**Kick-off: grape harvesting robot**

Our viticulture group studies automatic picking of table grapes. It needs a mobile manipulator: a wheeled carrier with a robot arm and a tool that cuts a bunch's stem and keeps hold of the bunch. We will build 20 a year for research stations. The arm is part of this project, because the researchers need open control of every joint.

**Picking**
- Stems: 0.8 to 1.6 m above ground, 0.8 m to either side of the carrier's centreline, 4 to 12 mm thick. Bunches weigh up to 1 kg.
- The tool closes on the stem with 220 N.
- Payload: 5 kg at a tool flange to ISO 9409-1-50-4-M6. The tool withstands 50 N downwards, 110 mm ahead of the flange.
- The arm also goes onto our test benches, which have four M8 bolts on a 132 mm circle.

**Driving**
- 1.2 m/s, and a 15% slope on grass.
- All wheels stay on the ground when one stands 35 mm high.
- It turns within a 4.5 m circle without tearing the sward.
- At most 1.0 m wide with the wheels in any position, 1.2 m long with the arm folded, and 170 kg.

**Supply**
- The drives run on 48 V.
- It carries our vision computer (132 × 300 × 340 mm, 6.5 kg, 230 V, 250 W) and a 1 kWh, 230 V power station (130 × 250 × 320 mm, 9 kg).
- Two hours of picking on a charge. With the power station flat, it must still drive home.

**Surroundings and safety**
- Dust, dew and spray from wet grass. No work in rain.
- Stop buttons at the rear and on top. Either one stops all motion, to ISO 13849-1 category 3.

**Cost**
- Aim for €20,000 in parts and bought units, without the computer and the power station.

Processes and suppliers are open.

The designer's answer:

**Where the shoulder has to be**

The hardest stem is 1.6 m up and 0.8 m out. If the arm stands directly on the deck rails, its shoulder is 537 mm above ground and that stem is about 1,340 mm away. Even if every link could lie in one line, arm and tool would reach only about 427 + 357 + 116 + 105 + 213 = 1,218 mm, so this layout fails.

I put the arm on a frame of 40 mm slotted profile, which lifts the shoulder to 958 mm. With the tool level, the first wrist axis then has to stand 706 mm from the shoulder, and the two links give 784 mm. Longer links on a low base would also reach, but they raise the shoulder torque. The frame's inside houses the arm's controller.

**A carrier that spares the grass**

Skid steering needs no kingpins, but it drags the tyres sideways in every turn and tears the sward. I steer the front wheels instead. A worm gear motor swings a pitman arm by 32°, and two links turn the inner wheel 33° and the outer one 23°. The outer wheel sets the widest circle: 650 mm / tan 23° puts its kingpin 1.53 m from the turning centre sideways, which gives 3.7 m over the tyres.

On a rigid chassis, a 35 mm bump would lift a wheel. The front axle therefore rocks ±4° on a central pin, which allows 605 mm × tan 4° = 42 mm across the track. The windows in the side plates stop it.

At the 170 kg limit, evenly shared, a wheel carries 417 N. A 15% slope takes 247 N and soft ground about 165 N (a tenth of the weight). Two driven wheels of 160 mm radius then need 33 N m each, and their gear motors are rated at 34 N m. They turn at 540°/s, or 1.5 m/s. Driving all four wheels would grip better on wet grass, but two more gear motors work against the cost aim.

The tyre's middle runs 107.5 mm outside the kingpin. If a rut stops one wheel with 417 N, the kingpin sees 45 N m. The linkage raises that to about 60 N m at the pitman arm, under the motor's 90 N m peak. The worm holds the angle without a brake.

**Six joints from two cartridges**

J1 to J3 share one joint size and J4 to J6 a smaller one, so 20 machines need 60 of each. Each joint has a frameless 48 V motor, a strain wave gear of 101:1, a crossed roller bearing, a spring-applied brake and two encoders. A planetary gearbox of that ratio needs several stages and a longer barrel, and it usually blocks the middle. Here a cable tube of 15 mm bore (8.5 mm at the wrist) leads power and CAN through each joint.

The payload alone loads J2 with 5 kg × 9.81 × 0.94 m = 46 N m. The arm and tool bring the estimate above 100 N m. The gear is rated at 87 N m but bears 140 N m on average. J4 is similar: about 12 N m with the payload's centre at the flange, against 10 rated and 14 on average.

Links join by spigot and collar, with radial M4 screws. Two 5 mm dowels take the torque: 170 N m / 51 mm / 2 = 1.7 kN each. At its 84 mm waist, the upper arm's 4 mm wall sees 170 N m / 19,200 mm³ = 9 MPa. Even as cast, A356 yields only at about 80 MPa, so strength does not set the wall.

**Cutting and holding with one motor**

A separate cutter and gripper would need two drives at the end of the arm. I let one gear motor do both. A pinion of 5.4 mm pitch radius drives two opposed racks, each through 15 mm. A closing force of 220 N takes 2 × 220 N × 5.4 mm = 2.4 N m before friction, and the motor peaks at 4 N m.

One finger carries a blade, the other an acetal anvil. Below the blade, a sprung pad presses the stem onto a ribbed land. The two springs give about 2.8 N/mm together and are squeezed 14.5 mm by a 4 mm stem, which makes 40 N. With a wet friction of 0.3 on both sides that holds 24 N, while a 1 kg bunch jolted at 0.5 g pulls with 15 N. The pad gives way by 14 mm, so stems up to 15 mm fit.

The tool hangs on a 5 mm plate of 6061. If only the adapter's 63 mm width carries the 50 N load, the plate sees 50 N × 100 mm / 262 mm³ = 19 MPa, and it yields at about 240 MPa.

**Two supplies, one stop**

Running everything from the power station would strand the machine when it is flat. The carrier has its own 48 V, 25 Ah battery, which slides in from the rear onto a blind-mate plug. The power station feeds the computer and the arm's 48 V supply.

Once the power station is flat, the brakes hold the arm wherever it stands, even among the vines. The operator therefore ends picking and folds the arm when its display shows 10%. Those 100 Wh last 100 / 1,250 = 0.08 h, or 4.8 minutes, even with the arm's supply at 1,000 W and the computer at 250 W, while a joint at 30°/s turns half round in 6 s. If the operator misses that moment, the arm can fold only after the power station has been charged. Until then the machine can't drive home, so the arm needs a fused feed from the carrier's battery.

The two stop buttons lie in series in both channels of the carrier's safety relay. This relay holds two contactors and also gates the controller's relay, which holds two more. Either button cuts all ten drives, and the brakes close. Mirror contacts prevent a reset after a contact has welded.

Three cables to the tool hang outside the arm. They are easy to replace, but they limit the joint ranges and can catch on vines. They need a sleeve tied along the links.

**Processes that suit 20 a year**

- The tub is laser-cut S235, welded and powder coated. A splash wall parts its electrics from the steering bay, and a gasketed hatch in each side gives access.
- The supplier rounds the cut edges of side plates, end walls and deck plate by 0.3 mm on a machine, before any welding. Brushing by hand would depend on the worker and could leave one sharp.
- Arm housings and links are sand cast in A356 and machined on their fits. Dies would not pay back at 60 castings a year, and milling from solid wastes most of the block. Casting asks for cores and even walls.
- Motor casings, flanges, hubs and shafts are turned. Knuckles, fingers and the gripper case are milled.
- Pinion and racks are case-hardened 16MnCr5.
- Caps are laser-sintered PA12, which needs no mould.
- Deck rails and frame are sawn stock profile with T-nuts, so the load can be moved.
- Motors, gears, bearings, brakes, wheels, battery and safety relays are bought.

**Building it and getting back in**

The tub is welded first, then the cheeks for the axle pin are reamed in line. Front axle, steering and wheel ends follow. The drive tray is wired from above before the cover slides on. The controller is lowered in between the frame's posts before the top rails go on. Motors are bonded and cured as cartridges, then screwed into their housings. The arm is stacked outwards from the foot while the harness is threaded, and the joints' caps go on last. In service, each joint's board is under its cap, and the controller's lid slides out between the posts with the arm in place.

**Check against the brief**

- Stem positions: met for reach, 706 of 784 mm at the worst stem. Paths clear of frame and vines are to be tested.
- Stems and bunches: hold met by calculation, up to 15 mm and with 24 N. The cut through a woody 12 mm stem is to be tested.
- 220 N closing force: to be tested. A thick stem at the pad's end adds slide friction, as does the fingers' overhang; both have to be worked out against the motor's 4 N m.
- 5 kg payload: J4 is within its gear's average limit while the load's centre stays close to the flange. J2 isn't shown to be: its torque has to be summed from the parts' weights. Both run above their rated torque at full reach. A load held further out must be lighter. Heating and gear life are to be tested.
- 50 N on the tool: met for short loads, with 19 MPa in the plate and about 17 N m at J4, under its 36 N m peak.
- Flange and bench patterns: met, four M6 on 50 mm and four 9 mm holes on 132 mm.
- Speed: met, 1.5 m/s. Slope: not shown. The 33 of 34 N m rest on a guessed drag, which has to be measured; more drag needs stronger gear motors. The rear wheels need a friction of (247 + 82) N / 834 N = 0.4. Grip on wet grass is to be tested, and if it is less, the front wheels need motors too. Tipping with the arm out, on an axle that rocks freely, has to be worked out.
- 35 mm bump: met, 42 mm. Turning circle: met, 3.7 m. The outer wheel steers about 2° less than ideal, so a little scrub remains. If trials show torn sward, the steering arms need another angle.
- Width: met, under 850 mm at full lock. Length: met, 1,047 mm including the leads that hang at the rear, and about 1,075 mm at full lock.
- Mass: the budget is 70 + 10 + 25 + 25 = 130 kg. Adding up modelled volumes and bought weights gives about 147 kg, still under 170 kg. To be weighed.
- 48 V drives: met, except the gripper's small motor, which runs on 24 V converted from it. Does the group accept that, or must we find a 48 V motor and driver that fit?
- Two hours: to be tested. Without the 10% kept for folding the arm, 900 Wh allow 450 W on average, and the computer may take 250 W of that. The arm's mean draw and the inverter's loss must fit into the rest.
- Computer and power station: met, both stand on the front deck.
- Driving home: not met yet, and to be tested. An arm left unfolded needs the feed from the carrier's battery. With the power station flat, the arm's controller can't steer the carrier, so each machine needs a CAN pendant with hold-to-run keys, which plugs into the right rear socket. The carrier's full battery holds 48 V × 25 Ah = 1.2 kWh. Even if half of that is lost, it lasts for 1,200 × 3,600 × 0.5 / 412 N = 5.2 km up a 15% slope. What picking has drawn by then still has to be taken off.
- Dust and spray: not met yet, and to be tested. The joints are sealed and the tub's electrics sit behind gaskets and filters. The battery door laps its opening by only 4 mm of bare metal, so a foam frame on its back fills the opening's edge, squeezed by 1 mm. Fleece covers the controller's vents, whose 5 mm slots would let spray straight in; the fan's cooling through it is to be tested. But the door's latches are open behind their levers, the controller has open corners and an open lid joint, the computer has open vents, and the power station stands uncovered. Spray could reach 230 V, so power station and computer need a hood with filtered vents, and mains plugs and sockets outside it must be splash-proof. The controller's corners and lid joint need sealing, and the door needs closed latches; the hood's cooling has to be worked out.
- Stop: the circuit follows category 3; validation is to be done. It includes free reach to the upper button, which stands on the controller's lid between the posts.
- Cost: not costed; the parts list has to be priced before release. Laser-cut plate, sand castings, stock profile, two joint sizes and two-wheel drive serve it.

The arm joints' travel is limited only in software. A control error could trap a hand or tear the 48 V harness, so each joint needs a mechanical stop, whose strength has to be worked out and which may cost some travel.

The model that follows has neither these stops nor the rest of the spray protection yet, nor the arm's battery feed, the cables' sleeve or the pendant. These, the open sums and the group's answer on the gripper's voltage hold up its release.

design.py (build123d, millimetres) builds the pieces and their assembly, and ends with product, the parts list, where each made piece names the folder of its shop programs. Part 1 of 5:

FILE: design.py
"""Grape-harvesting mobile manipulator: a steered four-wheel carrier, a profile frame, a six-axis arm and a cutting gripper."""

import math
from dataclasses import dataclass
from functools import cache, partial

from build123d import *


# ---------------------------------------------------------------- sizes: arm
ARM_X, ARM_Y = -13, 78
SHOULDER_HEIGHT, UPPER_ARM, FOREARM, FLANGE_REACH, ELBOW_OFFSET = 147, 427, 357, 105, 120
BASE_TURN, UPPER_LEAN, FORE_LEAN, WRIST_LEAN = -2.3, 37.5, -55.5, -3
WALL, SPIGOT, SPIGOT_WALL, SPIGOT_PLAY, RADIAL_AT = 4, 11, 6, 0.12, 6
RADIAL, ROOT_SCREWS, COLLAR_PIN, PIN_ANGLE = 4, 12, (5, 10), 60  # collars: thread, screws at the forearm's root, and two dowels that fit one way only and take the torque
PIN_POSITION, TUBE_PIN_POSITION = 0.02, 0.04  # zones of the dowels' holes, which are reamed in a bushed jig that locates on the fit and its seating face; wider in the long links
COLLAR, COLLAR_FLOOR, GAP, LEAD = 12.5, 8.5, 0.5, 0.5
BAND_DEPTH, BAND_PROUD, BAND = 0.5, 0.5, 10  # the groove is as wide as the countersinks under the band
CAP_WALL, CAP_TAPER, CAP_RECESS, CAP_LIP, DISC = 2.5, 3, 3, 4, 1
GASKET_GAP, GASKET, ELBOW_GASKET = 2, 3, (84, 68, 5)  # closed-cell foam, squeezed by a third
BRAKE_LENGTH, FLAT_DEPTH, RING_HEIGHT, RING_HUB, RING_SCREW, BOARD = 12, 0.8, 5, 3, (2, 3), 1.6
DIAPHRAGM, RELIEF, REGISTER_PLAY, NOSE = 0.5, 1, 0.04, 4.5  # the flexspline's diaphragm and the room under it, play of the gear in its housing, the motor shaft's end beyond the wave generator
PILOT_PLAY, CASING_PLAY = 0.004, 0.2  # on the radius: the H6/h5 fits between gear, front plate, casing, front bearing and cam, which leave the cam 0.02 off centre at worst; the casing floats in the housing
RETAINER, CLIP_LAND = 2, 2  # the plate that clamps the rear bearing, and the shaft behind that bearing's snap ring
TRACK_STEP, WAVE_GAP, WAVE_STRIP = 0.05, 1, (2, 0.3)  # on the radius: seal track h11; the wave spring's room and its strip
TAIL_POST, BOARD_POST, TAIL_RIM, TAIL_HUB, POST_STUD = 18, 10, 2, 6, 6
POST_ANGLE, BRAKE_ANGLE, MOTOR_LEAD_ANGLE, BRAKE_LEAD_ANGLE, OUTPUT_HEAD_ANGLE = 90, 30, 120, 240, 270
HEAD, PLUG_LENGTH, PLUG_WIDTH, PLUG_HEIGHT = 6, 11, 13, 8
CORE_PLUG, CORE_PITCH, CORE_PIN, BUS_PAIR, HARNESS_BOW = (11, 4.5, 5), 5, 2.2, 2, 6.5  # each core of the arm's harness has a plug of its own, which passes the cable tubes
BRAKE_PLUG, BRAKE_LEAD, LEAD_NOTCH, LEAD_INSET = (7, 5, 5), 1.5, (12, 4), 1.5  # the leads come round the board's rim, through notches so wide and deep
SEAT_FIT, SEAT_GRIP, BUSH_GRIP, BOND, SEAL_SQUEEZE = 0.003, 0.008, 0.02, 0.02, 0.4  # on the radius: journal k5, seat N7, bush r7, bond line, seal ring
GEAR_RATIO = 101  # flexspline fixed, circular spline driving


class Joint:
    """One size of joint. z runs along the barrel toward the output and x along the stub, from where the two axes cross."""

    def __init__(self, **sizes):
        self.__dict__.update(sizes)
        self.bore = self.barrel - 2 * WALL
        self.mouth = self.face - COLLAR - GAP
        self.floor = self.face - SPIGOT - GAP
        self.spline_top = self.floor - COLLAR_FLOOR
        self.race_top = self.spline_top - self.spline_height
        self.hat_top = self.race_top - 1 - self.race_height
        self.plate_top = self.hat_top - self.hat
        self.flange_top = self.plate_top - self.plate
        self.seat = self.flange_top - self.flange
        self.pilot = self.flange_top - 2.5
        self.lip = self.pilot + self.bearing[2] + WAVE_GAP
        self.tube_seat = self.spline_top + 1 + self.nose_seal[2]
        self.register = (self.gear + REGISTER_PLAY) / 2
        self.rim = self.gear / 2 - CASING_PLAY
        self.gear_pilot = self.race / 2 + 1
        self.spigot_top = self.hat_top - DIAPHRAGM - RELIEF
        self.stator_top = self.flange_top - 5
        self.stator_end = self.stator_top - self.stator_length
        self.rear_bearing = self.stator_end - 2 - self.bearing[2]
        self.casing_floor = self.stator_end - GAP
        self.casing_end = self.rear_bearing - RETAINER
        self.brake_end = self.casing_end - BRAKE_LENGTH
        self.shaft_end = self.brake_end - GAP - RING_HEIGHT
        self.tail = self.casing_end - TAIL_POST
        self.tube_end = self.tail - TAIL_HUB - GAP - RING_HEIGHT
        self.board = self.tail - TAIL_RIM - BOARD_POST
        self.cap_seat = self.board - BOARD - self.cap_post
        self.journal = self.bearing[0] - 1
        self.lane = (self.casing + self.bore) / 4 + self.lane_shift
        self.head_at = self.encoder / 2 + GAP + HEAD / 2
        self.bend = 3 * self.core
        self.seam_slope = math.degrees(math.atan2(self.seam[1] - self.seam[0], self.barrel))


LARGE = Joint(name="Large", barrel=120, neck=112, stub=68, face=77, top=76, seam=(6, 60), blend=3, recess=84, fit=102, radial=12,
              # strain-wave gear of size 25, frameless motor, brake and encoders
              gear=110, gear_circle=102, gear_thread=4, gear_screws=12, spline_screws=16, spline=85, spline_circle=77, spline_height=10, race=88, race_height=19, cup=62, hat=4,
              plate=4, flange=5, ledge=10, casing=86, stator=76, stator_length=31, stator_bore=44, bearing=(25, 37, 7), wave_free=3.5, seal=(32, 4), shaft_bore=19,
              tube=(18, 15), tail_bearing=(17, 26, 5), brake=62, brake_circle=54, post_circle=74, lead_circle=67, lead_hole=(57, 15), encoder=38,
              nose_seal=(22, 28, 4), circlip=(21, 26.6, 1.2), snap_ring=(23.9, 28.6, 1.2), core=3, phase=2, motor_plug=(12, 13, 8), motor_pins=(4, 1.6),
              board_d=98, board_flat=45, board_hole=16, cap_post=10, cap_screw=8, lane_shift=1.5)
SMALL = Joint(name="Small", barrel=82, neck=78, stub=43, face=73, top=73, seam=(11, 55), blend=1.5, recess=56, fit=68, radial=6,
              # strain-wave gear of size 14, frameless motor, brake and encoders
              gear=70, gear_circle=64, gear_thread=3, gear_screws=8, spline_screws=8, spline=50, spline_circle=44, spline_height=7, race=53, race_height=13, cup=36, hat=3,
              plate=3, flange=4, ledge=8, casing=56, stator=50, stator_length=26, stator_bore=29, bearing=(17, 26, 5), wave_free=1.8, seal=(23, 3), shaft_bore=12,
              tube=(11, 8.5), tail_bearing=(10, 19, 5), brake=41, brake_circle=35, post_circle=48, lead_circle=45, lead_hole=(39, 9.5), encoder=28,
              nose_seal=(14, 20, 3), circlip=(13.4, 17.6, 1), snap_ring=(16.2, 19.6, 1), core=2, phase=1.4, motor_plug=(8, 8, 5), motor_pins=(2.5, 1),
              board_d=66, board_flat=27, board_hole=14, cap_post=18, cap_screw=12, lane_shift=-1)
HAND_CAP_TOP, BUTTON_PANEL = 86, 5
KEYPAD_LEAD, KEYPAD_HOLE, KEYPAD_LOOP, KEYPAD_PLUG, KEYPAD_PLUG_R, KEYPAD_PLUG_ANGLE = 13, 9, 14, (7, 3.5, 4), 30, 45  # the plug passes the cap's hole, and the lead's loop lets the cap come off
UPPER_WAIST, FORE_WAIST, TUBE_COLLAR = 84, 66, 14
TUBE_STEP = 1.6  # behind the bored end
ELBOW_STUB, ELBOW_FRONT, ELBOW_CAP, ELBOW_RECESS, ELBOW_WINDOW, ELBOW_SCREWS, ELBOW_WEB = 69, 41, 10, 36, 40, 54, 6
ELBOW_BACK = ELBOW_OFFSET - LARGE.face
ELBOW_ROWS = [(-ELBOW_BACK, 56, 2), (-25, 56, 2.15), (0, 55, 2.6), (22, 53, 3.1), (ELBOW_FRONT, 52, 3.3)]  # z, half width, fullness
ELBOW_NECK = [(20, 49), (40, 46), (55, 41), (ELBOW_STUB, 39)]  # x, half width
FOOT_D, FOOT_RIM, FOOT_FLARE, FOOT_BORE, FOOT_CIRCLE, FOOT_SEAT = 149, 8, (62, 32), 100, 132, 10
SCALLOP_D, SCALLOP_CIRCLE, BOSS_D, BOSS_Z, BOSS_X = 30, 141, 40, 25, 76
FOOT_HEIGHT = SHOULDER_HEIGHT - LARGE.face
FLANGE_HEIGHT = FLANGE_REACH - SMALL.face
ISO_RIM, ISO_CIRCLE, ISO_BORE, ISO_DEPTH, ISO_DOWEL = 63, 50, 31.5, 6.2, 6  # ISO 9409-1-50-4-M6
FLANGE_POCKET, TOOL_BOARD_D, TOOL_BOARD_CIRCLE, SIGNAL_PLUG, SIGNAL_PLUG_AT = 18, 52, 40, (10, 5, 5), (0, 14)
TOOL_PORT_Z, TOOL_PORT_THREAD = 9, (8, 1)  # M8 x 1 socket to IEC 61076-2-104

# ---------------------------------------------------------------- sizes: tool (x forward from the flange face, z up)
ADAPTER, ADAPTER_PILOT, PLATE_Z, PLATE, PLATE_SCREWS = 10, 5, 36, 5, (-22, 0, 22)
PLATE_TONGUE = [(130, 26), (137.5, 36), (137.5, 94), (130, 104)]  # shuts the gripper's case, on flange sealant
PLATE_OUTLINE = [(0, -40), (15, -120), (93, -120), (130, -32), *PLATE_TONGUE, (130, 112), (15, 112), (0, 40)]
PLATE_SPARE = [(x, s * y) for s in (1, -1) for x, y in ((18, 48), (18, 65), (40, 61), (40, 87), (54, 100))]
CAMERA_X, CAMERA_Y, CAMERA_SIZE, CAMERA_SCREWS, CAMERA_LEAD, CAMERA_HOLE = 112, -10, (25, 90, 25), 45, (62, -47), 14
GRIP_Y, CASE_BACK, CASE_FRONT, CASE_WIDTH, CASE_HEIGHT, CASE_WALL = 65, 62, 138, 60, 26, 4
CASE_POCKET, CASE_FLOOR, CASE_SCREWS = 42, 1.7, [(x, s * 25.5) for x in (72, 120) for s in (1, -1)]
GRIP_MOTOR, GRIP_MOTOR_LENGTH, GRIP_GEAR_LENGTH, GRIP_MOTOR_SCREWS, GRIP_PILOT, GRIP_SHAFT, GLAND_Y = 22, 50, 32, 17, 8, 6, 11
GUIDE, GUIDE_HEIGHT, GUIDE_COVER, GUIDE_SCREWS, SLIDE_PLAY, OVERTRAVEL = 12, 30, 3, 51, 0.05, 0.8
MODULE, PINION_TEETH, BACKLASH, RACK_WIDTH, RACK_HEIGHT = 0.6, 18, 0.06, 8, 7
RACK_TAIL, RACK_HEAD, CHANNEL_END, CHANNEL_CORNER = 25.5, CASE_WIDTH / 2, 28.5, 2.5  # a rack fills the mouth of its blind channel and the cover's slot all along its travel
POST_SIDES, POST_LENGTH, POST_SCREWS, JAW_TRAVEL, JAW_OPEN = (2, 11), 20, (10, 16), 15, 2
FINGER_ROOT, FINGER_KNEE, FINGER_TIP, FINGER_TOP, FINGER_HEIGHT, FINGER_BUTT = 168, 189, 246, -2, 20, 30
FINGER_SIDES, FINGER_GROOVE, FINGER_STEP, CUT_LINE = (12, 20), 3, 171, -10  # the blade meets the anvil beside the middle, which leaves the pad room for a 15 mm stem
BLADE_FROM, BLADE_LENGTH, BLADE, BLADE_BEVEL, BLADE_SCREWS, ANVIL = 192, 42, 1.5, 20, (4.5, 37.5), 4
PAD, RIBS, RIBBED_LAND = (42, 18, 7), (7, 2.4, 1), 44  # a sprung pad under the blade presses the stem onto a land under the anvil; both have ribs: grooves, pitch, depth
PAD_PIN, PAD_PINS, PAD_GUIDE = (4, 30, 3, 5), [(s * 16.5, -5.5) for s in (1, -1)], 4.2  # shoulder screws: diameter, shoulder, thread and its length; their places and holes
PAD_BOSS = (8, 8)  # diameter, height: the guides are so long that a stem at the end of the pad does not jam it; hard anodised and greased
PAD_SPRING, PAD_SPRINGS, SPRING_POCKET, POCKET_DEPTHS = (1.1, 13, 5.5, 37), [(s * 7.2, 0) for s in (1, -1)], 13.4, (4.5, 7)  # wire, outside, coils, free length: the pair gives 40 N on a 4 mm stem, 70 N on one of 15
PAD_X, PAD_Z, PAD_BACK = BLADE_FROM + BLADE_LENGTH / 2, FINGER_TOP - FINGER_HEIGHT / 2, FINGER_SIDES[1] + PAD_BOSS[1] - PAD_PIN[1]
PAD_TRAVEL = FINGER_SIDES[0] - PAD_BACK
SPRING_LENGTH = PAD_TRAVEL + sum(POCKET_DEPTHS)
PITCH_R, PINION_BORE = MODULE * PINION_TEETH / 2, GRIP_SHAFT + 0.08
RACK_FACE, GUIDE_FRONT = PITCH_R - MODULE, CASE_FRONT + GUIDE
GRIP_RANGE = [round(math.degrees(v / PITCH_R), 1) for v in (-JAW_OPEN, JAW_TRAVEL - JAW_OPEN)]

# ---------------------------------------------------------------- sizes: carrier (y forward from the rear axle)
WHEELBASE, TRACK, TYRE_D, TYRE_WIDTH, RIM_D, RIM_WIDTH, TREADS, TREAD_DEPTH, TREAD_SEAM = 650, 605, 320, 136, 152, 100, 20, 3, 1
TYRE_SHOULDER, TREAD_WAVE, TREAD_NICK = 34, [(0, -4.5), (9, -3.5), (19, -1), (34, 3.5), (50, 6), (61, 7), (66, 7.5)], [(38, -4.5), (50, -3), (61, -2), (66, -1.5)]
AXLE_Z, MIDDLE = TYRE_D / 2, WHEELBASE / 2
TUB_HALF, TUB_BOTTOM, DECK_Z, OVERHANG, STEEL, END_WALL, SKIN, PANEL = 125, 120, 370, 162, 3, 4, 1.5, 3
TUB_TOP, TUB_INSIDE, TUB_LENGTH = DECK_Z - SKIN, TUB_HALF - STEEL, WHEELBASE + 2 * OVERHANG
WING_HALF, WING_CORNER, WING_SWEEP, SKIRT_BEND, SKIRT, COVER_LAP = 196, (184, 338), 220, 111, 128, 3
COVER_LUG = 16
EDGE_BREAK = 0.3  # on the cut edges of side plates, end walls and deck plate, rounded by machine before welding
COVER_SCREWS = [(s * (TUB_INSIDE - COVER_LUG / 2), -148) for s in (1, -1)]
GRILLE = [(TUB_HALF, 222), (134, 230), (149, 250), (182, 336), (TUB_HALF, 366)]
GRILLE_SLOTS, GRILLE_PITCH, GRILLE_SLOT, GRILLE_SLOPE, GRILLE_FIRST = 12, 9, 4, 25, 241
PANEL_SCREWS = [(x, z) for x in (-116, 116) for z in (128, 213, 287, 361)] + [(0, 128), (0, 361)]
DOOR_HALF, DOOR_BOTTOM, DOOR_TOP, DOOR_GAP, DOOR_LAP = 103, 222, 354, 1, 4
DOOR_SEAL = (6, 3.5)  # foam frame on the door's back: width in the opening, depth
LATCH_X, LATCH_Z, LATCH_SIZE, LATCH_PIVOT, HINGE_X, HINGE_WIDTH, HINGE_LEAF, HINGE_KNUCKLE = 75, 293, (28, 95), (22, -7), 79, 30, 17, 8
LATCH_BODY, LATCH_SCREWS, DOOR_SWING, HINGE_STOP, CUSHION, CUSHION_Z = (23, 74), 85, 147, (6, 11), (60, 40, 42.3), 288
BUTTONS, BUTTON_Z, SOCKETS, SOCKET_Z, STOP_AT, DISPLAY_AT, DISPLAY_SIZE = (-30, 0, 30), 195, (-20, 20), 161, (-59, 176), (70, 174), (50, 24)
GUARD_X, GUARD_Z, GUARD_HEIGHT, GUARD, GUARD_SCREWS, GUARD_WRAP = 105, 172, 60, 10, [(116, s * 21) for s in (1, -1)], 26
SHELF_Z, TIES, TIE_SIZE, BULKHEADS, BATTERY_SIZE = 226, (-35, 215, 770), (40, 6), (20, 245), (180, 365, 115)
BULKHEAD, BATTERY_PLUG, BATTERY_PLUG_Z, BATTERY_PLUG_SCREWS, BATTERY_PLUG_FLANGE = 4, (50, 28, 10), 44, 72, 5
POLES, POLE, POLE_REACH, PLUG_BACK = [(10, 6), (-10, -6)], 6, 9, 13  # the battery's two power pins
BATTERY_HANDLE, BATTERY_HANDLE_Z, BATTERY_RAIL, RAIL_PLAY, RAIL_FLARE = (104, 32, 10), 28, (14, 8), 1, (9, 50)  # the rails lead the battery from the door onto its plug
SIDE_VENTS, SIDE_VENT_Z, SIDE_VENT, VENT_LAP, DOUBLER = (130, 400, 680), 305, (200, 80), 8, (120, 8)  # behind the skirts
SPLASH_Y, SPLASH_WALL, SPLASH_LEAD, SPLASH_HOLE, DRAINS = 557, 2, (-80, 300), 9, [(s * 90, y) for s in (1, -1) for y in (590, WHEELBASE, 790)]  # parts the electrics from the steering's wet bay
TRAY_Y, TRAY, TRAY_POST = 402, (232, 284), (4, 12)  # the drives' electrics stand on a tray, clear of the floor
TRAY_SCREWS = [(s * x, y) for s in (1, -1) for x, y in ((15, 268), (100, 400), (40, 536))]
BAY_DRAINS, BAY_DRAIN = [(0, -120), (0, 530)], 10  # one-way valves let condensate out of the dry bay
HATCH_AT, HATCH_WINDOW, HATCH_LAP = (TRAY_Y, 186), (250, 84), 17  # a hatch in each side, under the skirt, opens the electrics bay
HATCH_SCREWS = [(k * (HATCH_WINDOW[0] + HATCH_LAP) / 6, s * (HATCH_WINDOW[1] + HATCH_LAP) / 2) for k in (-3, -1, 1, 3) for s in (1, -1)]
HUB_X, AXLE_BOX, AXLE_CORNER, AXLE_WALL, AXLE_BOLTS = 232, 104, 14, 6, [(a * 43, b * 26) for a in (1, -1) for b in (1, -1)]
MOTOR_FRAME, GEARBOX_D, GEARBOX_LENGTH, DRIVE_LENGTH, GEARBOX_CIRCLE = 60, 80, 62, 205, 70
MOTOR_CORNER, MOTOR_GAP, SEAL_LIP = 6, 2, 3  # an edge seal fills the gap between the motor and its window
WHEEL_BEARING, BEARINGS_AT, CARRIER_D, CARRIER_FLANGE, CARRIER_NOSE = (25, 47, 12), (14, 48), 116, 8, 58
HUB_FROM, HUB_FACE, HUB_TO, HUB_D, HUB_BORE, HUB_PILOT, WHEEL_CIRCLE, RIM_DISC = 60, 76, 94, 90, 20, 40, 70, 4
SHAFT_TAIL, SHAFT_END, TAIL_D, KEY, KEY_LENGTH, KEYS_AT = -28, 120, 18, 6, 20, (-14, 77)  # keys DIN 6885 A
KINGPIN_X, KINGPIN_D, BEAM, BEAM_BOLTS, BUSH = 195, 12, (30, 40), (-82, 82), (16, 22, 12, 1.9)
AXLE_ROCK, CHEEK, CHEEK_GAP, CHEEK_TOP, AXLE_PAD, AXLE_PAD_X = 4, 8, 39, 184, (30, 30, 1.7), 90  # the front axle rocks between two cheeks, so that all four wheels bear
THRUST_SCREW, THRUST_PLAY = (12, 20), 0.1  # the cheeks are welded 2.6 clear of the axle a side; four locked screws are set to this play on its pads
KNUCKLE_WIDTH, KNUCKLE_HEIGHT, KNUCKLE_GAP, KNUCKLE_EAR, KNUCKLE_WEB, KNUCKLE_SCREWS = 64, 72, 44.3, 16, 14, [(29, -10), (29, 10)]  # the gap leaves 0.5 of end play over the bushes, more than the beam's bar stock scatters
ARM_TIP, LEVER, PITMAN_Y, PITMAN_PIN, PITMAN_SHAFT, PITMAN_HUB, STEER = (19, 70), 8, 640, 14, 18, (36, 30, 26), 32  # the inner wheel turns 33 degrees
LINK, LINK_PIN, LINK_SHOULDER, LINK_THREAD = 8, 10, 10, 13  # shoulder screw ISO 7379
WORM_BOX, WORM_FLANGE, WORM_MOTOR, WORM_SCREWS = (100, 96, 72), (136, 96, 5), (56, 160), [(a * 59, b * 38) for a in (1, -1) for b in (1, -1)]
STEER_SHELF, STEER_Z, LINK_WINDOW = (188, 98, 6), 229, (66, 36)  # the steering motor rides on the axle
KEY_PLAY, KEY_GRIP, HUB_KEYWAY, PITMAN_KEYWAY = 0.04, 0.025, HUB_BORE / 2 + 2.8, PITMAN_SHAFT / 2 + 2.8  # keyways DIN 6885
LEVER_Z, LINK_Y = AXLE_Z + KNUCKLE_HEIGHT / 2, WHEELBASE - ARM_TIP[1]
LINK_LENGTH = KINGPIN_X - ARM_TIP[0] - PITMAN_PIN
DRIVER_SIZE, GUIDE_WINDOW, STOP_WINDOW = (60, 100, 34), (BATTERY_SIZE[0] + 2 * (RAIL_PLAY + BATTERY_RAIL[0]) + 2, BATTERY_SIZE[2] + 2), (60, 70)
FLOOR_UNITS = [("Motor driver", (-84, 330), DRIVER_SIZE), ("Motor driver", (84, 330), DRIVER_SIZE), ("Motor driver", (-84, 470), DRIVER_SIZE), ("Converter", (-22, 470), (56, 80, 26)),
               ("Main contactor", (86, 470), (56, 90, 60)), ("Second contactor", (32, 470), (40, 70, 60)), ("Carrier relay", (-37, 330), (23, 100, 95))]
UNIT_LUG, UNIT_FLANGE, CARRIER_BOARD_AT, CARRIER_BOARD, CARRIER_POST = 6, 3, (15, 330), (70, 100), 12
CARRIER_BOARD_HOLES = [(a * 30, b * 45) for a in (1, -1) for b in (1, -1)]

# ---------------------------------------------------------------- sizes: frame and what it carries
PROFILE, SLOT, SLOT_LIP, SLOT_ROOM, SLOT_DEPTH, PROFILE_CORE = 40, 8.2, 3, 21, 12, 6.8  # 40 x 40, slot 8
RAIL_X, RAIL_FROM, RAIL_LENGTH, RAIL_HEIGHT, END_CAP = 115, -93, 900, 20, 3
FRAME_WIDTH, FRAME_LENGTH, FRAME_FROM, POST_HEIGHT = 410, 490, -87, 300
BRACKET, BRACKET_WIDTH, BRACKET_LEG, BRACKET_HOLE = 40, 36, 6, PROFILE / 2
FRAME_Z = DECK_Z + RAIL_HEIGHT
FRAME_TOP = FRAME_Z + POST_HEIGHT + 2 * PROFILE
ARM_Z, FRAME_MIDDLE = FRAME_TOP + PROFILE + SKIN, FRAME_FROM + FRAME_LENGTH / 2
FOOT_BOLT = FOOT_CIRCLE / 2 * math.cos(math.radians(45))
SOCKET_PLATE, HOOD, HOOD_FLANGE, HOOD_SCREWS, HOOD_HOLE = 120, (24, 27, 46), (40, 28), 30, 22  # bulkhead housing of size 3A: two M3 holes and a square cut-out
BOX_WIDTH, BOX_LENGTH, BOX_HEIGHT, BOX_LIP, BOX_SCREWS = 360, 400, 150, 22, (-150, 0, 150)
BOX_FEET = [(s * RAIL_X, y) for s in (1, -1) for y in (-160, 160)]
CONTACTOR_SIZE, STOP_PLUG = (45, 70, 70), (16, 10, 14)
BOX_UNITS = [("Arm supply", (-45, 50), (115, 215, 50)), ("Motion computer", (70, 60), (110, 150, 45)), ("Safety relay", (30, -120), (45, 70, 95)), ("Arm contactor", (-28, -120), CONTACTOR_SIZE),
             ("Arm contactor", (-80, -120), CONTACTOR_SIZE), ("Soft starter", (-145, -108), (40, 56, 30)), ("Fuse block", (-140, 90), (40, 60, 45)), ("Brake chopper", (-140, -10), (50, 80, 40)),
             ("Tool supply", (82, -112), (40, 56, 30)), ("Stop terminal", (152, -110), (28, 44, 24))]  # place, size
BOX_SOCKET, BOX_INLET, BOX_LAN, BOX_FAN, FAN = (-120, 105), (120, 40), (125, 105), (-70, 75), 80
FAN_FILTER = (62, 74, 2)  # fits between the heads of the fan's screws
BOX_GRIPPER, BOX_SPARES, GRIPPER_THREAD, SPARE_THREAD = (70, 105), [(35, 105), (35, 70)], 16, 12
LINK_X, LINK_DECK_Y, LINK_BOX_Z, LINK_THREAD_D, DECK_NOTCH = (-15, 20), 422, 70, 16, (110, 30)  # stop and CAN leads plug into the cover, ahead of the frame, and into the controller's back
STOP_BOX, STOP_BOX_AT, STOP_BOX_TURN, STOP_BOX_SCREWS = (62, 74, 62), (30, -154), 12, 44
TABLET, TABLET_AT, TABLET_TURN, STRIP, STRIP_AT, STRIP_TURN = (160, 245, 7), (-78, 72), -9, (40, 170, 30), (118, -50), -20
SPARE_PLUG, SPARE_PLUGS = (30, 14, 26), [(72, -215, 20), (165, -195, 112)]  # the first ends the lead that drops to the ground
DECK_PLATE, DECK_PLATE_AT, DECK_SCREWS = (330, 398, 4), (25, 607), (420, 785)
TOWER, TOWER_AT, STATION, STATION_AT, UNIT_FEET, SCANNER_AT = (132, 300, 340), (-22, 592), (130, 250, 290), (114, 567), 200, (0, 772)

# ---------------------------------------------------------------- standard parts
PITCH = {2: 0.4, 2.5: 0.45, 3: 0.5, 4: 0.7, 5: 0.8, 6: 1, 8: 1.25, 10: 1.5, 12: 1.75, 16: 2}
CLEAR = {3: 3.4, 4: 4.5, 5: 5.5, 6: 6.6, 8: 9}
CAP_HEAD = {3: (5.5, 2.5), 4: (7, 3), 5: (8.5, 4), 6: (10, 5), 8: (13, 6)}  # across, key
BUTTON_KEY = {3: 2, 4: 2.5, 5: 3, 6: 4, 8: 5}
BUTTON_HEAD = {3: 5.7, 4: 7.6, 5: 9.5, 6: 10.5, 8: 14}
LOCK_NUT = {3: (5.5, 2.4, 4), 4: (7, 3.2, 5), 8: (13, 6.8, 9.2), 10: (16, 8.4, 11.4), 16: (24, 14.8, 19.6)}  # across flats, thread, height
HEXAGON = {12: (18, 7.5, 6)}  # across flats, a bolt's head, a thin nut
CLINCH = {3: (4.2, 6.3, 1.5), 5: (6.4, 8.7, 2)}  # hole, across, height
CLINCH_POST = {3: 4.2, 4: 7.1}  # hole
WASHER = {8: (8.4, 16, 1.6), 16: (17, 30, 3)}
SINK = 2.24  # ISO 10642 head, in diameters
X, Y, Z = Vector(1, 0, 0), Vector(0, 1, 0), Vector(0, 0, 1)
CUT = Mode.SUBTRACT


# ---------------------------------------------------------------- features
def polar(r, angle):
    return r * math.cos(math.radians(angle)), r * math.sin(math.radians(angle))


def circle_of(d, count, first=None):
    """Evenly spaced places on a circle; the first lies half a step from x unless it is given."""
    return [polar(d / 2, (180 / count if first is None else first) + 360 * k / count) for k in range(count)]


def frame(origin, z, x=None):
    return Location(Plane(origin, x_dir=x, z_dir=z))


def eased(points):
    """An outline in which a corner with a third number is chamfered by that much."""
    out = []
    for before, p, after in zip([points[-1], *points], points, [*points[1:], points[0]]):
        if len(p) == 2:
            out.append(tuple(p))
            continue
        for q in (before, after):
            share = p[2] / math.dist(p[:2], q[:2])
            out.append((p[0] + (q[0] - p[0]) * share, p[1] + (q[1] - p[1]) * share))
    return out


def turn(points, on=Plane.XY, mode=Mode.ADD):
    """Revolves an outline of (radius, height) about the normal of a plane."""
    with BuildSketch(Plane(on.origin, x_dir=on.x_dir, z_dir=-on.y_dir)) as outline:
        Polygon(*eased(points), align=None)
    revolve(outline.sketch, Axis(on.origin, on.z_dir), mode=mode)


def rod(d, z0, z1, spots=((0, 0),), on=Plane.XY, mode=Mode.ADD):
    with BuildSketch(on.offset(z0)) as outline:
        with Locations(*spots):
            Circle(d / 2)
    extrude(outline.sketch, amount=z1 - z0, dir=on.z_dir, mode=mode)


def block(width, length, z0, z1, spots=((0, 0),), r=0, on=Plane.XY, mode=Mode.ADD):
    with BuildSketch(on.offset(z0)) as outline:
        with Locations(*spots):
            RectangleRounded(width, length, r) if r else Rectangle(width, length)
    extrude(outline.sketch, amount=z1 - z0, dir=on.z_dir, mode=mode)


def prism(points, z0, z1, on=Plane.XY, r=0, mode=Mode.ADD):
    with BuildSketch(on.offset(z0)) as outline:
        Polygon(*eased(points), align=None)
        if r:
            fillet(outline.vertices(), r)
    extrude(outline.sketch, amount=z1 - z0, dir=on.z_dir, mode=mode)


def hexagon(across, z0, z1, mode=Mode.ADD):
    prism(circle_of(across / math.cos(math.pi / 6), 6, 0), z0, z1, mode=mode)


def flat_bore(d, flat, z0, z1):
    """Cuts a bore with one flat on +x, for a shaft that carries torque."""
    with BuildSketch(Plane.XY.offset(z0)) as outline:
        Circle(d / 2)
        with Locations((d / 2 - flat + d / 2, 0)):
            Rectangle(d, d, mode=CUT)
    extrude(outline.sketch, amount=z1 - z0, dir=Z, mode=CUT)


def sleeve(outside, bore, z0, z1, edge=0):
    corner = (edge,) if edge else ()
    return [(bore / 2, z0, *corner), (outside / 2, z0, *corner), (outside / 2, z1, *corner), (bore / 2, z1, *corner)]


@dataclass(frozen=True)
class Bore:
    """A drilled hole. A tapped one has the thread's diameter as d; a blind one ends in the drill's point."""

    at: Vector
    along: Vector
    d: float
    depth: float
    tap: bool = False
    ream: bool = False
    blind: bool = False
    sink: float = 0
    fine: float = 0

    @property
    def pitch(self):
        return self.fine or PITCH[self.d]

    @property
    def drill(self):
        return round(self.d - self.pitch, 1) if self.tap else round(self.d - 0.2, 1) if self.ream else self.d

    @property
    def drill_depth(self):
        return self.depth + self.blind * (2.5 * self.pitch if self.tap else 0.3 if self.ream else 0)

    def outline(self):
        r, core = self.d / 2, self.drill / 2
        mouth = [(0, -1), (self.sink / 2, -1), (self.sink / 2, 0), (r, self.sink / 2 - r)] if self.sink else [(0, 0), (r, 0)]
        step = [(core, self.depth), (core, self.drill_depth)] if self.blind and core < r else []
        return [*mouth, (r, self.depth), *step, (0, self.drill_depth + self.blind * 0.6 * core)]


def bores(spots, z, d, depth, on=Plane.XY, way=-1, **kind):
    """Holes that enter at height z over a plane, against its normal (or along it, with way=1)."""
    return [Bore(on.from_local_coords((x, y, z)), on.z_dir * way, d, depth, **kind) for x, y in spots]


def radial_bores(spots, z, d, depth, on=Plane.XY, **kind):
    return [Bore(on.from_local_coords((x, y, z)), -(on.x_dir * x + on.y_dir * y).normalized(), d, depth, **kind) for x, y in spots]


def drill(holes):
    tools = []
    for hole in holes:
        on = Plane(hole.at, z_dir=hole.along)
        outline = Wire.make_polygon([on.from_local_coords((*polar(r, 30), z)) for r, z in hole.outline()])
        tools.append(Solid.revolve(Face(outline), 360, Axis(hole.at, hole.along)))
    add(tools, mode=CUT)


def turned(profile, holes=()):
    with BuildPart() as part:
        turn(profile)
        if holes:
            drill(holes)
    return part.part


@dataclass(frozen=True)
class Flange:
    """A leg bent from the edge a to b of a sheet that lies to the right of that edge; its face has x along the edge and y outward."""

    a: tuple
    b: tuple
    angle: float
    face: Sketch

    @property
    def root(self):
        return Plane((*self.a, 0), x_dir=Vector(*self.b) - Vector(*self.a), z_dir=Z)

    @property
    def length(self):
        return math.dist(self.a, self.b)


def fold(face, flanges, thickness):
    """A sheet on z = 0 with its legs; the inner radius of the bends is one thickness."""
    extrude(face, amount=thickness, dir=Z)
    for leg in flanges:
        root = leg.root
        hinge = Axis(root.origin + Z * (2 * thickness if leg.angle > 0 else -thickness), root.x_dir * math.copysign(1, leg.angle))
        with BuildSketch(Plane(root.origin, x_dir=root.x_dir, z_dir=-root.y_dir)) as edge:
            Rectangle(leg.length, thickness, align=Align.MIN)
        revolve(edge.sketch, hinge, abs(leg.angle))
        flat = Compound([Solid.extrude(f, Z * thickness) for f in leg.face.faces()])
        add((root * flat).rotate(hinge, abs(leg.angle)))


# ---------------------------------------------------------------- fasteners and bearings
def make_screw(standard, d, length):
    tip = min(0.12 * d, 0.6)
    shank = [(0, -length), (d / 2, -length, tip)]
    with BuildPart() as screw:
        if standard == "ISO4762":
            across, key = CAP_HEAD[d]
            turn([*shank, (d / 2, 0), (across / 2, 0), (across / 2, d, 0.1 * d), (0, d)])
            hexagon(key, 0.45 * d, d, CUT)
        elif standard == "ISO7380":
            r, high = BUTTON_HEAD[d] / 2, 0.55 * d
            turn([*shank, (d / 2, 0), (r, 0), (r, 0.15 * high), (0.9 * r, 0.4 * high), (0.4 * r, high), (0, high)])
            hexagon(BUTTON_KEY[d], 0.4 * high, high, CUT)
        elif standard == "ISO10642":
            turn([*shank, (d / 2, -(SINK - 1) * d / 2), (SINK * d / 2, 0), (0, 0)])
            hexagon(BUTTON_KEY[d], -0.44 * d, 0, CUT)
        else:
            turn([(0, -length), (d / 2, -length + d / 2), (d / 2, 0), (d - 0.1, 0), (d - 0.1, 0.75 * d, 0.3 * d), (0, 0.75 * d)])
            block(0.25 * d, d, 0.35 * d, d, mode=CUT)
            block(d, 0.25 * d, 0.35 * d, d, mode=CUT)
    return screw.part


def make_set_screw(d, length):
    with BuildPart() as screw:
        turn([(0, -length), (d / 2, -length, 0.2 * d), (d / 2, 0), (0, 0)])
        hexagon(0.45 * d, -0.6 * d, 0, CUT)
    return screw.part


def make_pull_dowel(d, length):
    return turned([(0, -length), (d / 2, -length, LEAD), (d / 2, 0, 0.2), (1.5, 0), (1.5, -6), (0, -6)])


def make_circlip(groove, outside, thickness):
    with BuildPart() as clip:  # DIN 471
        turn(sleeve(outside, groove, 0, thickness))
        block(3, 7, 0, thickness, [(-groove / 2 - 1.8, 0)], 1)
        block(outside, 1.4, 0, thickness, [(-outside / 2, 0)], mode=CUT)
        rod(1.5, 0, thickness, [(-groove / 2 - 1.7, s * 2.1) for s in (1, -1)], mode=CUT)
    return clip.part


def make_snap_ring(groove, outside, thickness):
    with BuildPart() as ring:  # without lugs, so that it bears on a bearing's inner ring only
        turn(sleeve(outside, groove, 0, thickness))
        block(outside, 1.4, 0, thickness, [(-outside / 2, 0)], mode=CUT)
    return ring.part


def make_wave_spring(outside):
    """Three waves; its crests stand 0.2 into the bearing ring and the shoulder that they press."""
    (width, strip), r = WAVE_STRIP, outside / 2 - 0.2
    rise, cuts = WAVE_GAP + 0.4 - strip, []
    for angle in range(0, 361, 10):
        z = rise * (1 - math.cos(math.radians(3 * angle))) / 2 - 0.2
        cuts.append(Wire.make_polygon([(*polar(r - u, angle), z + v) for u, v in ((0, 0), (0, strip), (width, strip), (width, 0))]))
    with BuildPart() as spring:
        for half in (cuts[:19], cuts[18:]):
            add(Solid.make_loft(half, ruled=True))
    return spring.part


def make_lock_nut(d):
    across, thread, height = LOCK_NUT[d]
    with BuildPart() as nut:
        hexagon(across, 0, thread)
        turn([(0, thread), (0.47 * across, thread), (0.4 * across, height), (0, height)])
        rod(d, 0, height, mode=CUT)
    return nut.part


def make_hex_bolt(d, length):
    across, head, _ = HEXAGON[d]
    with BuildPart() as bolt:  # ISO 4017
        turn([(0, -length), (d / 2, -length, 1), (d / 2, 0), (0, 0)])
        hexagon(across, 0, head)
    return bolt.part


def make_thin_nut(d):
    across, _, height = HEXAGON[d]
    with BuildPart() as nut:  # ISO 4035
        hexagon(across, 0, height)
        rod(d, 0, height, mode=CUT)
    return nut.part


def make_washer(bore, outside, thickness):
    return turned(sleeve(outside, bore, 0, thickness))


def make_clinch_nut(d):
    hole, across, height = CLINCH[d]
    return turned([(d / 2, -0.9), (hole / 2, -0.9), (hole / 2, 0), (across / 2, 0), (across / 2, height), (d / 2, height)])


def make_clinch_post(d, length):
    return turned(sleeve(CLINCH_POST[d], d, 0, length))


def make_standoff(length):
    with BuildPart() as post:
        hexagon(5.5, 0, length)
        rod(3, -POST_STUD, 0)
        rod(3, length - POST_STUD - 1, length, mode=CUT)
    return post.part


def make_shoulder_screw(d, shoulder, thread, length):
    with BuildPart() as screw:  # ISO 7379
        r = d / 2 - 0.01
        turn([(0, -shoulder - length), (thread / 2, -shoulder - length, 0.6), (thread / 2, -shoulder), (r, -shoulder), (r, 0), (d / 2 + 3, 0), (d / 2 + 3, d - 3, 0.6), (0, d - 3)])
        hexagon(d / 2, 3, d - 3, CUT)
    return screw.part


def make_bush(bore, outside, flange, length, rim):
    return turned([(bore / 2 + 0.02, -length), (outside / 2 + BUSH_GRIP, -length, 0.3), (outside / 2 + BUSH_GRIP, 0), (flange / 2, 0), (flange / 2, rim), (bore / 2 + 0.02, rim)])


def make_grommet(hole, wall):
    r = hole / 2
    return turned([(r - 0.8, -wall - 1), (r - 0.2, -wall - 1), (r + 0.5, -wall), (r, -wall), (r, 0), (r + 1, 0), (r + 1, 0.8), (r - 0.8, 0.8)])


def make_earth_lug():
    with BuildPart() as lug:
        rod(8, 0, 0.8)
        block(12, 4, 0, 0.8, [(8, 0)])
        block(7, 4, 0, 4, [(11.5, 0)], 1)
        rod(4.3, 0, 0.8, mode=CUT)
    return lug.part


def ball_track(r, width):
    """Where the balls reach into the inner ring"""
    return [(r, 0.25 * width), (r - 0.14 * width, 0.35 * width), (r - 0.14 * width, 0.65 * width), (r, 0.75 * width)]


def make_inner_ring(d, outside, width):
    land = d / 2 + 0.16 * (outside - d)
    return turned([(d / 2, 0, 0.3), (land, 0), *ball_track(land, width), (land, width), (d / 2, width, 0.3)])


def make_outer_ring(d, outside, width):
    seal, land = (d + 0.32 * (outside - d)) / 2 + 0.05, outside / 2 - 0.16 * (outside - d)
    return turned([(seal, 0.3), (land, 0.3), (land, 0), (outside / 2, 0, 0.3), (outside / 2, width, 0.3), (land, width), (land, width - 0.3), (seal, width - 0.3), *ball_track(seal, width)[::-1]])


def make_key():
    with BuildPart() as key:
        with BuildSketch():
            SlotOverall(KEY_LENGTH, KEY)
        extrude(amount=KEY)
    return key.part


def make_gland(thread):
    with BuildPart() as gland:
        rod(thread, -6, 0)
        hexagon(thread + 3, 0, 3)
        turn([(0, 3), (thread / 2 + 1.5, 3), (thread / 2 + 1.5, thread + 6, 2), (0, thread + 6)])
        rod(thread * 0.6, -6, thread + 6, mode=CUT)
    return gland.part


# ---------------------------------------------------------------- joints: housing and cap
STUB_PLANE = Plane((0, 0, 0), x_dir=Z, z_dir=X)


def seam_plane(j, lift=0):
    """The slanted face between housing and cap; its normal points to the cap."""
    nx, nz = polar(1, j.seam_slope)[::-1]
    return Plane((0, 0, -sum(j.seam) / 2), x_dir=(nz, 0, -nx), z_dir=(-nx, 0, -nz)).offset(lift)


def spigot_outline(j, shoulder):
    r = (j.fit - SPIGOT_PLAY) / 2
    return [(r, shoulder), (r, shoulder + SPIGOT, LEAD), (0, shoulder + SPIGOT)]


def pin_spots(d, way=0):
    return [polar(d / 2, way + s * PIN_ANGLE) for s in (1, -1)]


def spigot_holes(j, shoulder, on=Plane.XY, count=None):
    z, depth = shoulder + RADIAL_AT, SPIGOT_WALL + 0.2
    return radial_bores(circle_of(j.fit, count or j.radial), z, RADIAL, depth, on, tap=True) + radial_bores(pin_spots(j.fit), z, COLLAR_PIN[0], depth, on, ream=True)


def collar_holes(j, z, count=None, way=0):
    d, depth = j.neck - 2 * BAND_DEPTH, (j.neck - j.fit) / 2 - BAND_DEPTH + 0.2
    return radial_bores(circle_of(d, count or j.radial), z, CLEAR[RADIAL], depth, sink=SINK * RADIAL) + radial_bores(pin_spots(d, way), z, COLLAR_PIN[0], depth, ream=True)


def band_groove(j, z):
    r = j.neck / 2
    return [(r, z - BAND / 2), (r - BAND_DEPTH, z - BAND / 2), (r - BAND_DEPTH, z + BAND / 2), (r, z + BAND / 2)]


def stub_room(j, reach):
    wide, narrow = j.neck / 2 - WALL, j.fit / 2 - SPIGOT_WALL
    return [(0, 0), (wide, 0), (wide, j.stub - 14), (narrow, j.stub - 14 + wide - narrow), (narrow, reach), (0, reach)]


def housing_holes(j):
    return spigot_holes(j, j.stub, STUB_PLANE) + bores(circle_of(j.gear_circle, j.gear_screws), j.seat, j.gear_thread, j.ledge, tap=True)


def housing_body(j, beyond=0):
    """Barrel and stub, blended where they meet."""
    r, mouth = j.barrel / 2, [(j.barrel / 2 - 1.5, j.mouth + beyond)] * bool(beyond)
    with BuildPart() as body:
        turn([(0, -j.top), (r, -j.top), (r, j.mouth - 14), (r - 1.5, j.mouth), *mouth, (0, j.mouth + beyond)], Plane.XY.rotated((0, 0, 180)))
        rod(j.neck, 0, j.stub, on=STUB_PLANE)
        on_both = lambda p: abs(math.hypot(p.X, p.Y) - r) < 0.01 and abs(math.hypot(p.Y, p.Z) - j.neck / 2) < 0.01
        fillet([e for e in body.edges() if on_both(e @ 0.3) and on_both(e @ 0.6)], j.blend)
    return body.part


def make_housing(j):
    with BuildPart() as housing:
        add(housing_body(j))
        turn([(0, j.stub), *spigot_outline(j, j.stub)], STUB_PLANE)
        split(bisect_by=seam_plane(j), keep=Keep.BOTTOM)
        register = [(j.bore / 2, j.seat), (j.register, j.seat), (j.register, j.race_top - 1, LEAD), (j.bore / 2, j.race_top - 1)]  # centres the gear
        turn([(0, -j.top), (j.bore / 2, -j.top), *register, (j.bore / 2, j.mouth - LEAD), (j.bore / 2 + LEAD, j.mouth), (0, j.mouth)], mode=CUT)
        turn(stub_room(j, j.stub + SPIGOT), STUB_PLANE, CUT)
        turn([(j.casing / 2, j.seat - j.ledge), (j.bore / 2 + 2.5, j.seat - j.ledge), (j.bore / 2 + 2.5, j.seat), (j.casing / 2, j.seat, LEAD)])  # ledge for the cartridge
        drill(housing_holes(j))
    return housing.part


def make_cap(j, top):
    r, lip, knee, floor = j.barrel / 2, j.bore / 2 - 0.6, -j.seam[1] - 2, -top + CAP_RECESS
    with BuildPart() as skirt:
        turn(sleeve(2 * lip, 2 * lip - 4, -top + CAP_WALL + 3, 10))
        split(bisect_by=seam_plane(j, -CAP_LIP), keep=Keep.TOP)
        split(bisect_by=seam_plane(j, GASKET_GAP + CAP_LIP), keep=Keep.BOTTOM)
    with BuildPart() as web:
        turn(sleeve(2 * r - 2, 2 * lip - 2, -top + CAP_WALL + 3, 10))
        split(bisect_by=seam_plane(j, GASKET_GAP + 3), keep=Keep.BOTTOM)
    with BuildPart() as cap:
        turn([(0, floor), (j.recess / 2, floor), (j.recess / 2 + 1.5, -top), (r - CAP_TAPER, -top), (r, knee), (r, 5), (0, 5)])
        fillet(cap.edges().group_by(Axis.Z)[0].sort_by(SortBy.RADIUS)[-1], 4)
        turn([(0, floor + CAP_WALL), (r - CAP_TAPER - CAP_WALL + 0.5, floor + CAP_WALL), (r - CAP_WALL, knee), (r - CAP_WALL, 5), (0, 5)], mode=CUT)
        add(web.part)
        split(bisect_by=seam_plane(j, GASKET_GAP), keep=Keep.TOP)
        add(skirt.part)
        rod(8, floor + 1, j.cap_seat, circle_of(j.post_circle, 3, POST_ANGLE))
        drill(bores(circle_of(j.post_circle, 3, POST_ANGLE), floor, CLEAR[3], j.cap_seat - floor, way=1, sink=SINK * 3))
        if top == HAND_CAP_TOP:
            rod(KEYPAD_HOLE, floor, floor + CAP_WALL, [(KEYPAD_LEAD, 0)], mode=CUT)  # for the keypad's lead
    return cap.part


def oval(width, stretch):
    """An ellipse of tangent-close arcs, as a laser cuts it."""
    points = [(x * stretch, y) for x, y in circle_of(width, 24, 0)]
    with BuildSketch() as outline:
        with BuildLine():
            for k in range(0, 24, 2):
                ThreePointArc(points[k], points[k + 1], points[(k + 2) % 24])
        make_face()
    return outline.sketch


def make_gasket(j):
    stretch = 1 / math.cos(math.radians(j.seam_slope))
    with BuildPart() as gasket:
        extrude(oval(j.barrel - 0.4, stretch), amount=GASKET)
        extrude(oval(j.bore + 0.6, stretch), amount=GASKET, mode=CUT)
    return gasket.part


def make_cap_disc(j):
    with BuildPart() as disc:
        rod(j.recess - 0.6, 0, DISC)
    return disc.part


def make_button_panel():
    with BuildPart() as panel:
        turn([(0, 0), (SMALL.recess / 2 - 0.3, 0), (SMALL.recess / 2 - 0.3, BUTTON_PANEL, 1), (0, BUTTON_PANEL)])
        rod(10, BUTTON_PANEL, BUTTON_PANEL + 0.6, [(0, 0), *circle_of(34, 4)])  # teach keys
    return panel.part


def make_band(j):
    inside, half = j.neck / 2 - BAND_DEPTH, BAND / 2 - 0.1
    return turned([(inside, -half), (j.neck / 2 + BAND_PROUD, -half, 0.3), (j.neck / 2 + BAND_PROUD, half, 0.3), (inside, half)])


# ---------------------------------------------------------------- joints: the cartridge
def gear_holes(j, z, depth):
    return bores(circle_of(j.gear_circle, j.gear_screws), z, CLEAR[j.gear_thread], depth)


def spline_holes(j, z, depth):
    return bores(circle_of(j.spline_circle, j.spline_screws), z, CLEAR[j.gear_thread], depth)


def casing_profile(j):
    """The rear bearing goes in from the tail, against a shoulder, and stands flush with the floor of the retainer's recess."""
    seat, outside, bore, recess, shoulder = j.bearing[1] / 2 - SEAT_GRIP, j.casing / 2 - CASING_PLAY, j.stator / 2 + BOND, j.brake / 2 + 0.15, j.rear_bearing + j.bearing[2]
    return [(recess, j.casing_end, 0.3), (outside, j.casing_end, LEAD), (outside, j.seat), (j.rim, j.seat, 0.3), (j.rim, j.flange_top, 0.3), (bore, j.flange_top, LEAD), (bore, j.stator_end),
            (j.stator / 2 - 2, j.stator_end), (j.stator / 2 - 2, j.casing_floor), (seat - 1.5, j.casing_floor), (seat - 1.5, shoulder), (seat, shoulder), (seat, j.rear_bearing, 0.3), (recess, j.rear_bearing)]


def brake_spots(j):
    return circle_of(j.brake_circle, 3, BRAKE_ANGLE)


def casing_holes(j):
    return (gear_holes(j, j.flange_top, j.flange) + bores(brake_spots(j), j.rear_bearing, 3, j.casing_floor - j.rear_bearing, way=1, tap=True)
            + bores(circle_of(j.post_circle, 3, POST_ANGLE), j.casing_end, 3, POST_STUD + 0.8, way=1, tap=True, blind=True)
            + bores([polar(j.lead_hole[0] / 2, MOTOR_LEAD_ANGLE)], j.stator_end, j.lead_hole[1], j.stator_end - j.casing_end))  # the last passes the motor's plug


def retainer_holes(j):
    return bores(brake_spots(j), RETAINER, CLEAR[3], RETAINER)


def make_retainer(j):
    with BuildPart() as retainer:  # the brake's screws draw it onto the rear bearing's outer ring
        rod(j.brake, 0, RETAINER)
        rod(j.bearing[1] - 2, 0, RETAINER, mode=CUT)
        drill(retainer_holes(j))
    return retainer.part

def make_motor_casing(j):
    return turned(casing_profile(j), casing_holes(j))


def front_plate_profile(j):
    """One spigot centres it in the flexspline's rim, the other centres the casing on it; the bearing floats in its seat, against a wave spring."""
    d, outside, _ = j.bearing
    seat, seal_top, hub, in_casing, in_gear = outside / 2 + PILOT_PLAY, j.lip + 1.5 + j.seal[1], outside / 2 + 2.5, j.stator / 2 + BOND - PILOT_PLAY, j.gear_pilot - PILOT_PLAY
    return [(seat, j.pilot, 0.3), (in_casing, j.pilot, LEAD), (in_casing, j.flange_top), (j.rim, j.flange_top, 0.3), (j.rim, j.plate_top), (in_gear, j.plate_top), (in_gear, j.spigot_top, 0.3),
            (hub, j.spigot_top), (hub, seal_top, 0.3), (j.seal[0] / 2, seal_top, 0.3), (j.seal[0] / 2, j.lip + 1.5), (d / 2 + 2, j.lip + 1.5), (d / 2 + 2, j.lip), (seat, j.lip)]


def front_plate_holes(j):
    return gear_holes(j, j.plate_top, j.plate)


def make_front_plate(j):
    return turned(front_plate_profile(j), front_plate_holes(j))


def tail_plate_profile(j):
    _, outside, width = j.tail_bearing
    rim, hub, seat, top = j.post_circle / 2 + 4, outside / 2 + 2.5, outside / 2 - SEAT_GRIP, j.tail - TAIL_HUB
    return [(outside / 2 - 1.5, top), (hub, top, 0.3), (hub, j.tail - TAIL_RIM), (rim, j.tail - TAIL_RIM), (rim, j.tail), (seat, j.tail, 0.3), (seat, j.tail - width), (outside / 2 - 1.5, j.tail - width)]


def tail_plate_holes(j):
    kinds = [(circle_of(j.post_circle, 3, POST_ANGLE), CLEAR[3]), ([(-j.head_at, 0)], 9)]
    return [hole for spots, d in kinds for hole in bores(spots, j.tail, d, TAIL_RIM)]


def make_tail_plate(j):
    return turned(tail_plate_profile(j), tail_plate_holes(j))


def circlip_groove(j):
    (groove, _, thickness), r, z = j.circlip, j.nose_seal[0] / 2, j.spline_top - 1
    return [(groove / 2, z), (groove / 2, z + thickness + 0.1), (r, z + thickness + 0.1)]


def snap_ring_groove(j):
    (groove, _, thickness), r = j.snap_ring, j.bearing[0] / 2 + SEAT_FIT
    return [(r, j.rear_bearing - thickness - 0.1), (groove / 2, j.rear_bearing - thickness - 0.1), (groove / 2, j.rear_bearing), (r, j.rear_bearing)]


def shaft_profile(j):
    r, track, end, cam, front = j.bearing[0] / 2 + SEAT_FIT, j.bearing[0] / 2 - TRACK_STEP, j.journal / 2 - 0.01, j.journal / 2 - PILOT_PLAY, j.spline_top - 1
    land, rear, collar, seat_end = snap_ring_groove(j)[0][1] - CLIP_LAND, j.rear_bearing + j.bearing[2], j.stator_top - 3, j.pilot + j.bearing[2]
    return [(j.shaft_bore / 2, j.shaft_end), (end, j.shaft_end, 0.3), (end, land - LEAD), (r, land), *snap_ring_groove(j), (r, rear), (j.bearing[0] / 2 + 1.48, rear, 0.3), (j.bearing[0] / 2 + 1.48, collar),
            (r + 3, collar), (r + 3, collar + 2), (r + 1.3, collar + 2), (r + 1.3, j.pilot), (r, j.pilot), (r, seat_end), (track, seat_end + LEAD), (track, j.race_top, 0.2), (cam, j.race_top), (cam, front, 0.3),
            *circlip_groove(j), (j.nose_seal[0] / 2, front + NOSE, LEAD), (j.shaft_bore / 2, front + NOSE)]


def shaft_flats(j):
    """From and to of the flats that drive the brake's hub and the wave generator."""
    return [(j.shaft_end, j.casing_end - 3), (j.race_top, j.spline_top - 1)]


def make_motor_shaft(j):
    with BuildPart() as shaft:
        turn(shaft_profile(j))
        for z0, z1 in shaft_flats(j):
            block(4, j.journal, z0, z1, [(j.journal / 2 - FLAT_DEPTH + 2 - 0.02, 0)], mode=CUT)
    return shaft.part


def output_seal_groove(j):
    r, z = j.bore / 2 - 0.5, j.mouth - 2
    return [(r, z - 3), (r - 2, z - 3), (r - 2, z), (r, z)]


def output_profile(j):
    tube, rim, foot, seal = j.tail_bearing[0] / 2, j.face - COLLAR, j.spline_top - 2, j.nose_seal[1] / 2
    return [(tube, j.tube_seat, 0.3), (seal, j.tube_seat), (seal, j.spline_top + 1, 0.3),
            (j.cup / 2 + 0.5, j.spline_top + 1), (j.cup / 2 + 0.5, j.spline_top), (j.spline / 2 + 0.02, j.spline_top), (j.spline / 2 + 0.02, foot, LEAD), (j.bore / 2 - 0.5, foot, LEAD),
            *output_seal_groove(j), (j.bore / 2 - 0.5, rim), (j.neck / 2, rim), *band_groove(j, j.face - RADIAL_AT), (j.neck / 2, j.face, 0.3), (j.fit / 2, j.face, LEAD), (j.fit / 2, j.floor), (tube, j.floor)]


def output_holes(j):
    return spline_holes(j, j.floor, COLLAR_FLOOR) + collar_holes(j, j.face - RADIAL_AT)


def make_output_flange(j):
    return turned(output_profile(j), output_holes(j))


def cable_tube_profile(j):
    r, bore, seat = j.tube[0] / 2, j.tube[1] / 2, j.tail_bearing[0] / 2 - BOND
    return [(bore, j.tube_end, 0.3), (seat, j.tube_end, 0.2), (seat, j.tail), (r, j.tail), (r, j.tube_seat), (seat, j.tube_seat), (seat, j.floor, 0.2), (bore, j.floor, 0.3)]


def make_cable_tube(j):
    return turned(cable_tube_profile(j))


def make_stator(j):
    r, bore, top, end = j.stator / 2, j.stator_bore / 2, j.stator_top, j.stator_end
    return turned([(bore + 2, end, 1), (r, end, 0.3), (r, top - 4), (r - 2, top - 4), (r - 2, top, 1), (bore + 2, top, 1), (bore + 2, top - 4), (bore, top - 4), (bore, end + 4), (bore + 2, end + 4)])


def make_rotor(j):
    return turned(sleeve(j.stator_bore - 1, j.bearing[0] + 3, j.stator_end + 3, j.stator_top - 3, 0.3))


def make_flexspline(j):
    r, top = j.cup / 2, j.spline_top - 1
    return turned([(r - 0.6, j.hat_top - DIAPHRAGM), (j.gear_pilot, j.hat_top - DIAPHRAGM), (j.gear_pilot, j.plate_top, 0.2), (j.gear / 2, j.plate_top), (j.gear / 2, j.hat_top), (r, j.hat_top), (r, top), (r - 0.6, top)],
                  gear_holes(j, j.hat_top, j.hat))


def make_circular_spline(j):
    return turned(sleeve(j.spline, j.cup + 0.1, j.race_top, j.spline_top, 0.3), spline_holes(j, j.spline_top, j.spline_height))


def make_wave_generator(j):
    r, z0, z1 = j.cup / 2 - 0.65, j.race_top, j.spline_top - 1
    with BuildPart() as cam:
        turn([(0, z0), (r - 5, z0), (r - 5, z0 + 1), (r - 1.5, z0 + 1), (r - 1.5, z0), (r, z0), (r, z1), (r - 1.5, z1), (r - 1.5, z1 - 1), (r - 5, z1 - 1), (r - 5, z1), (0, z1)])
        flat_bore(j.journal, FLAT_DEPTH, z0, z1)
    return cam.part


def roller_track(j, r):
    z = j.hat_top + j.race_height / 2
    return [(r, z - 2.5), (r + 2.5, z), (r, z + 2.5)]


def make_roller_outer(j):
    r, top = j.race / 2 + 0.03, j.race_top - 1
    return turned([(r, j.hat_top), *roller_track(j, r), (r, top), (j.gear / 2, top, 0.3), (j.gear / 2, j.hat_top, 0.3)], gear_holes(j, top, j.race_height))


def roller_threads(j):
    return bores(circle_of(j.spline_circle, j.spline_screws), j.race_top, j.gear_thread, 9, tap=True)


def make_roller_inner(j):
    r, bore = j.race / 2, j.cup / 2 + 1
    return turned([(bore, j.hat_top + 1), (r, j.hat_top + 1), *roller_track(j, r), (r, j.race_top), (bore, j.race_top)], roller_threads(j))


def make_shaft_seal(d, outside, height):
    r = outside / 2 + 0.1  # its rubber jacket is oversize, and its lip undersize
    return turned([(d / 2 + 1, 0), (r, 0, 0.3), (r, height), (r - 1.1, height), (r - 1.1, 1), (d / 2 + 1.6, 1), (d / 2 + 0.8, height - 0.5), (d / 2 - 0.2, height - 1)])


def make_output_seal(j):
    (_, z0), (r, _), (_, z1), _ = output_seal_groove(j)
    return turned([(r, z0 + 0.2), (j.bore / 2 + SEAL_SQUEEZE, z0 + 0.2, 0.8), (j.bore / 2 + SEAL_SQUEEZE, z1 - 0.2, 0.8), (r, z1 - 0.2)])


def make_brake(j):
    bore, room, z = j.journal / 2 + 2.5, j.brake_circle / 2 - 2.2, j.brake_end
    return turned([(bore, j.casing_end), (j.brake / 2, j.casing_end), (j.brake / 2, z), (bore, z), (bore, z + 1.5), (room, z + 1.5), (room, z + 4), (bore, z + 4)],
                  bores(brake_spots(j), z, CLEAR[3], BRAKE_LENGTH, way=1))


def make_brake_disc(j):
    z = j.brake_end
    with BuildPart() as disc:
        rod(j.journal + 4, z, z + 8)
        rod(j.brake_circle - 5, z + 1.6, z + 3.9)
        flat_bore(j.journal, FLAT_DEPTH, z, z + 8)
    return disc.part


def ring_threads(shaft):
    """For the set screw in an encoder ring's hub."""
    return radial_bores([(shaft / 2 + RING_HUB, 0)], RING_HUB / 2, RING_SCREW[0], RING_HUB + 1, tap=True)
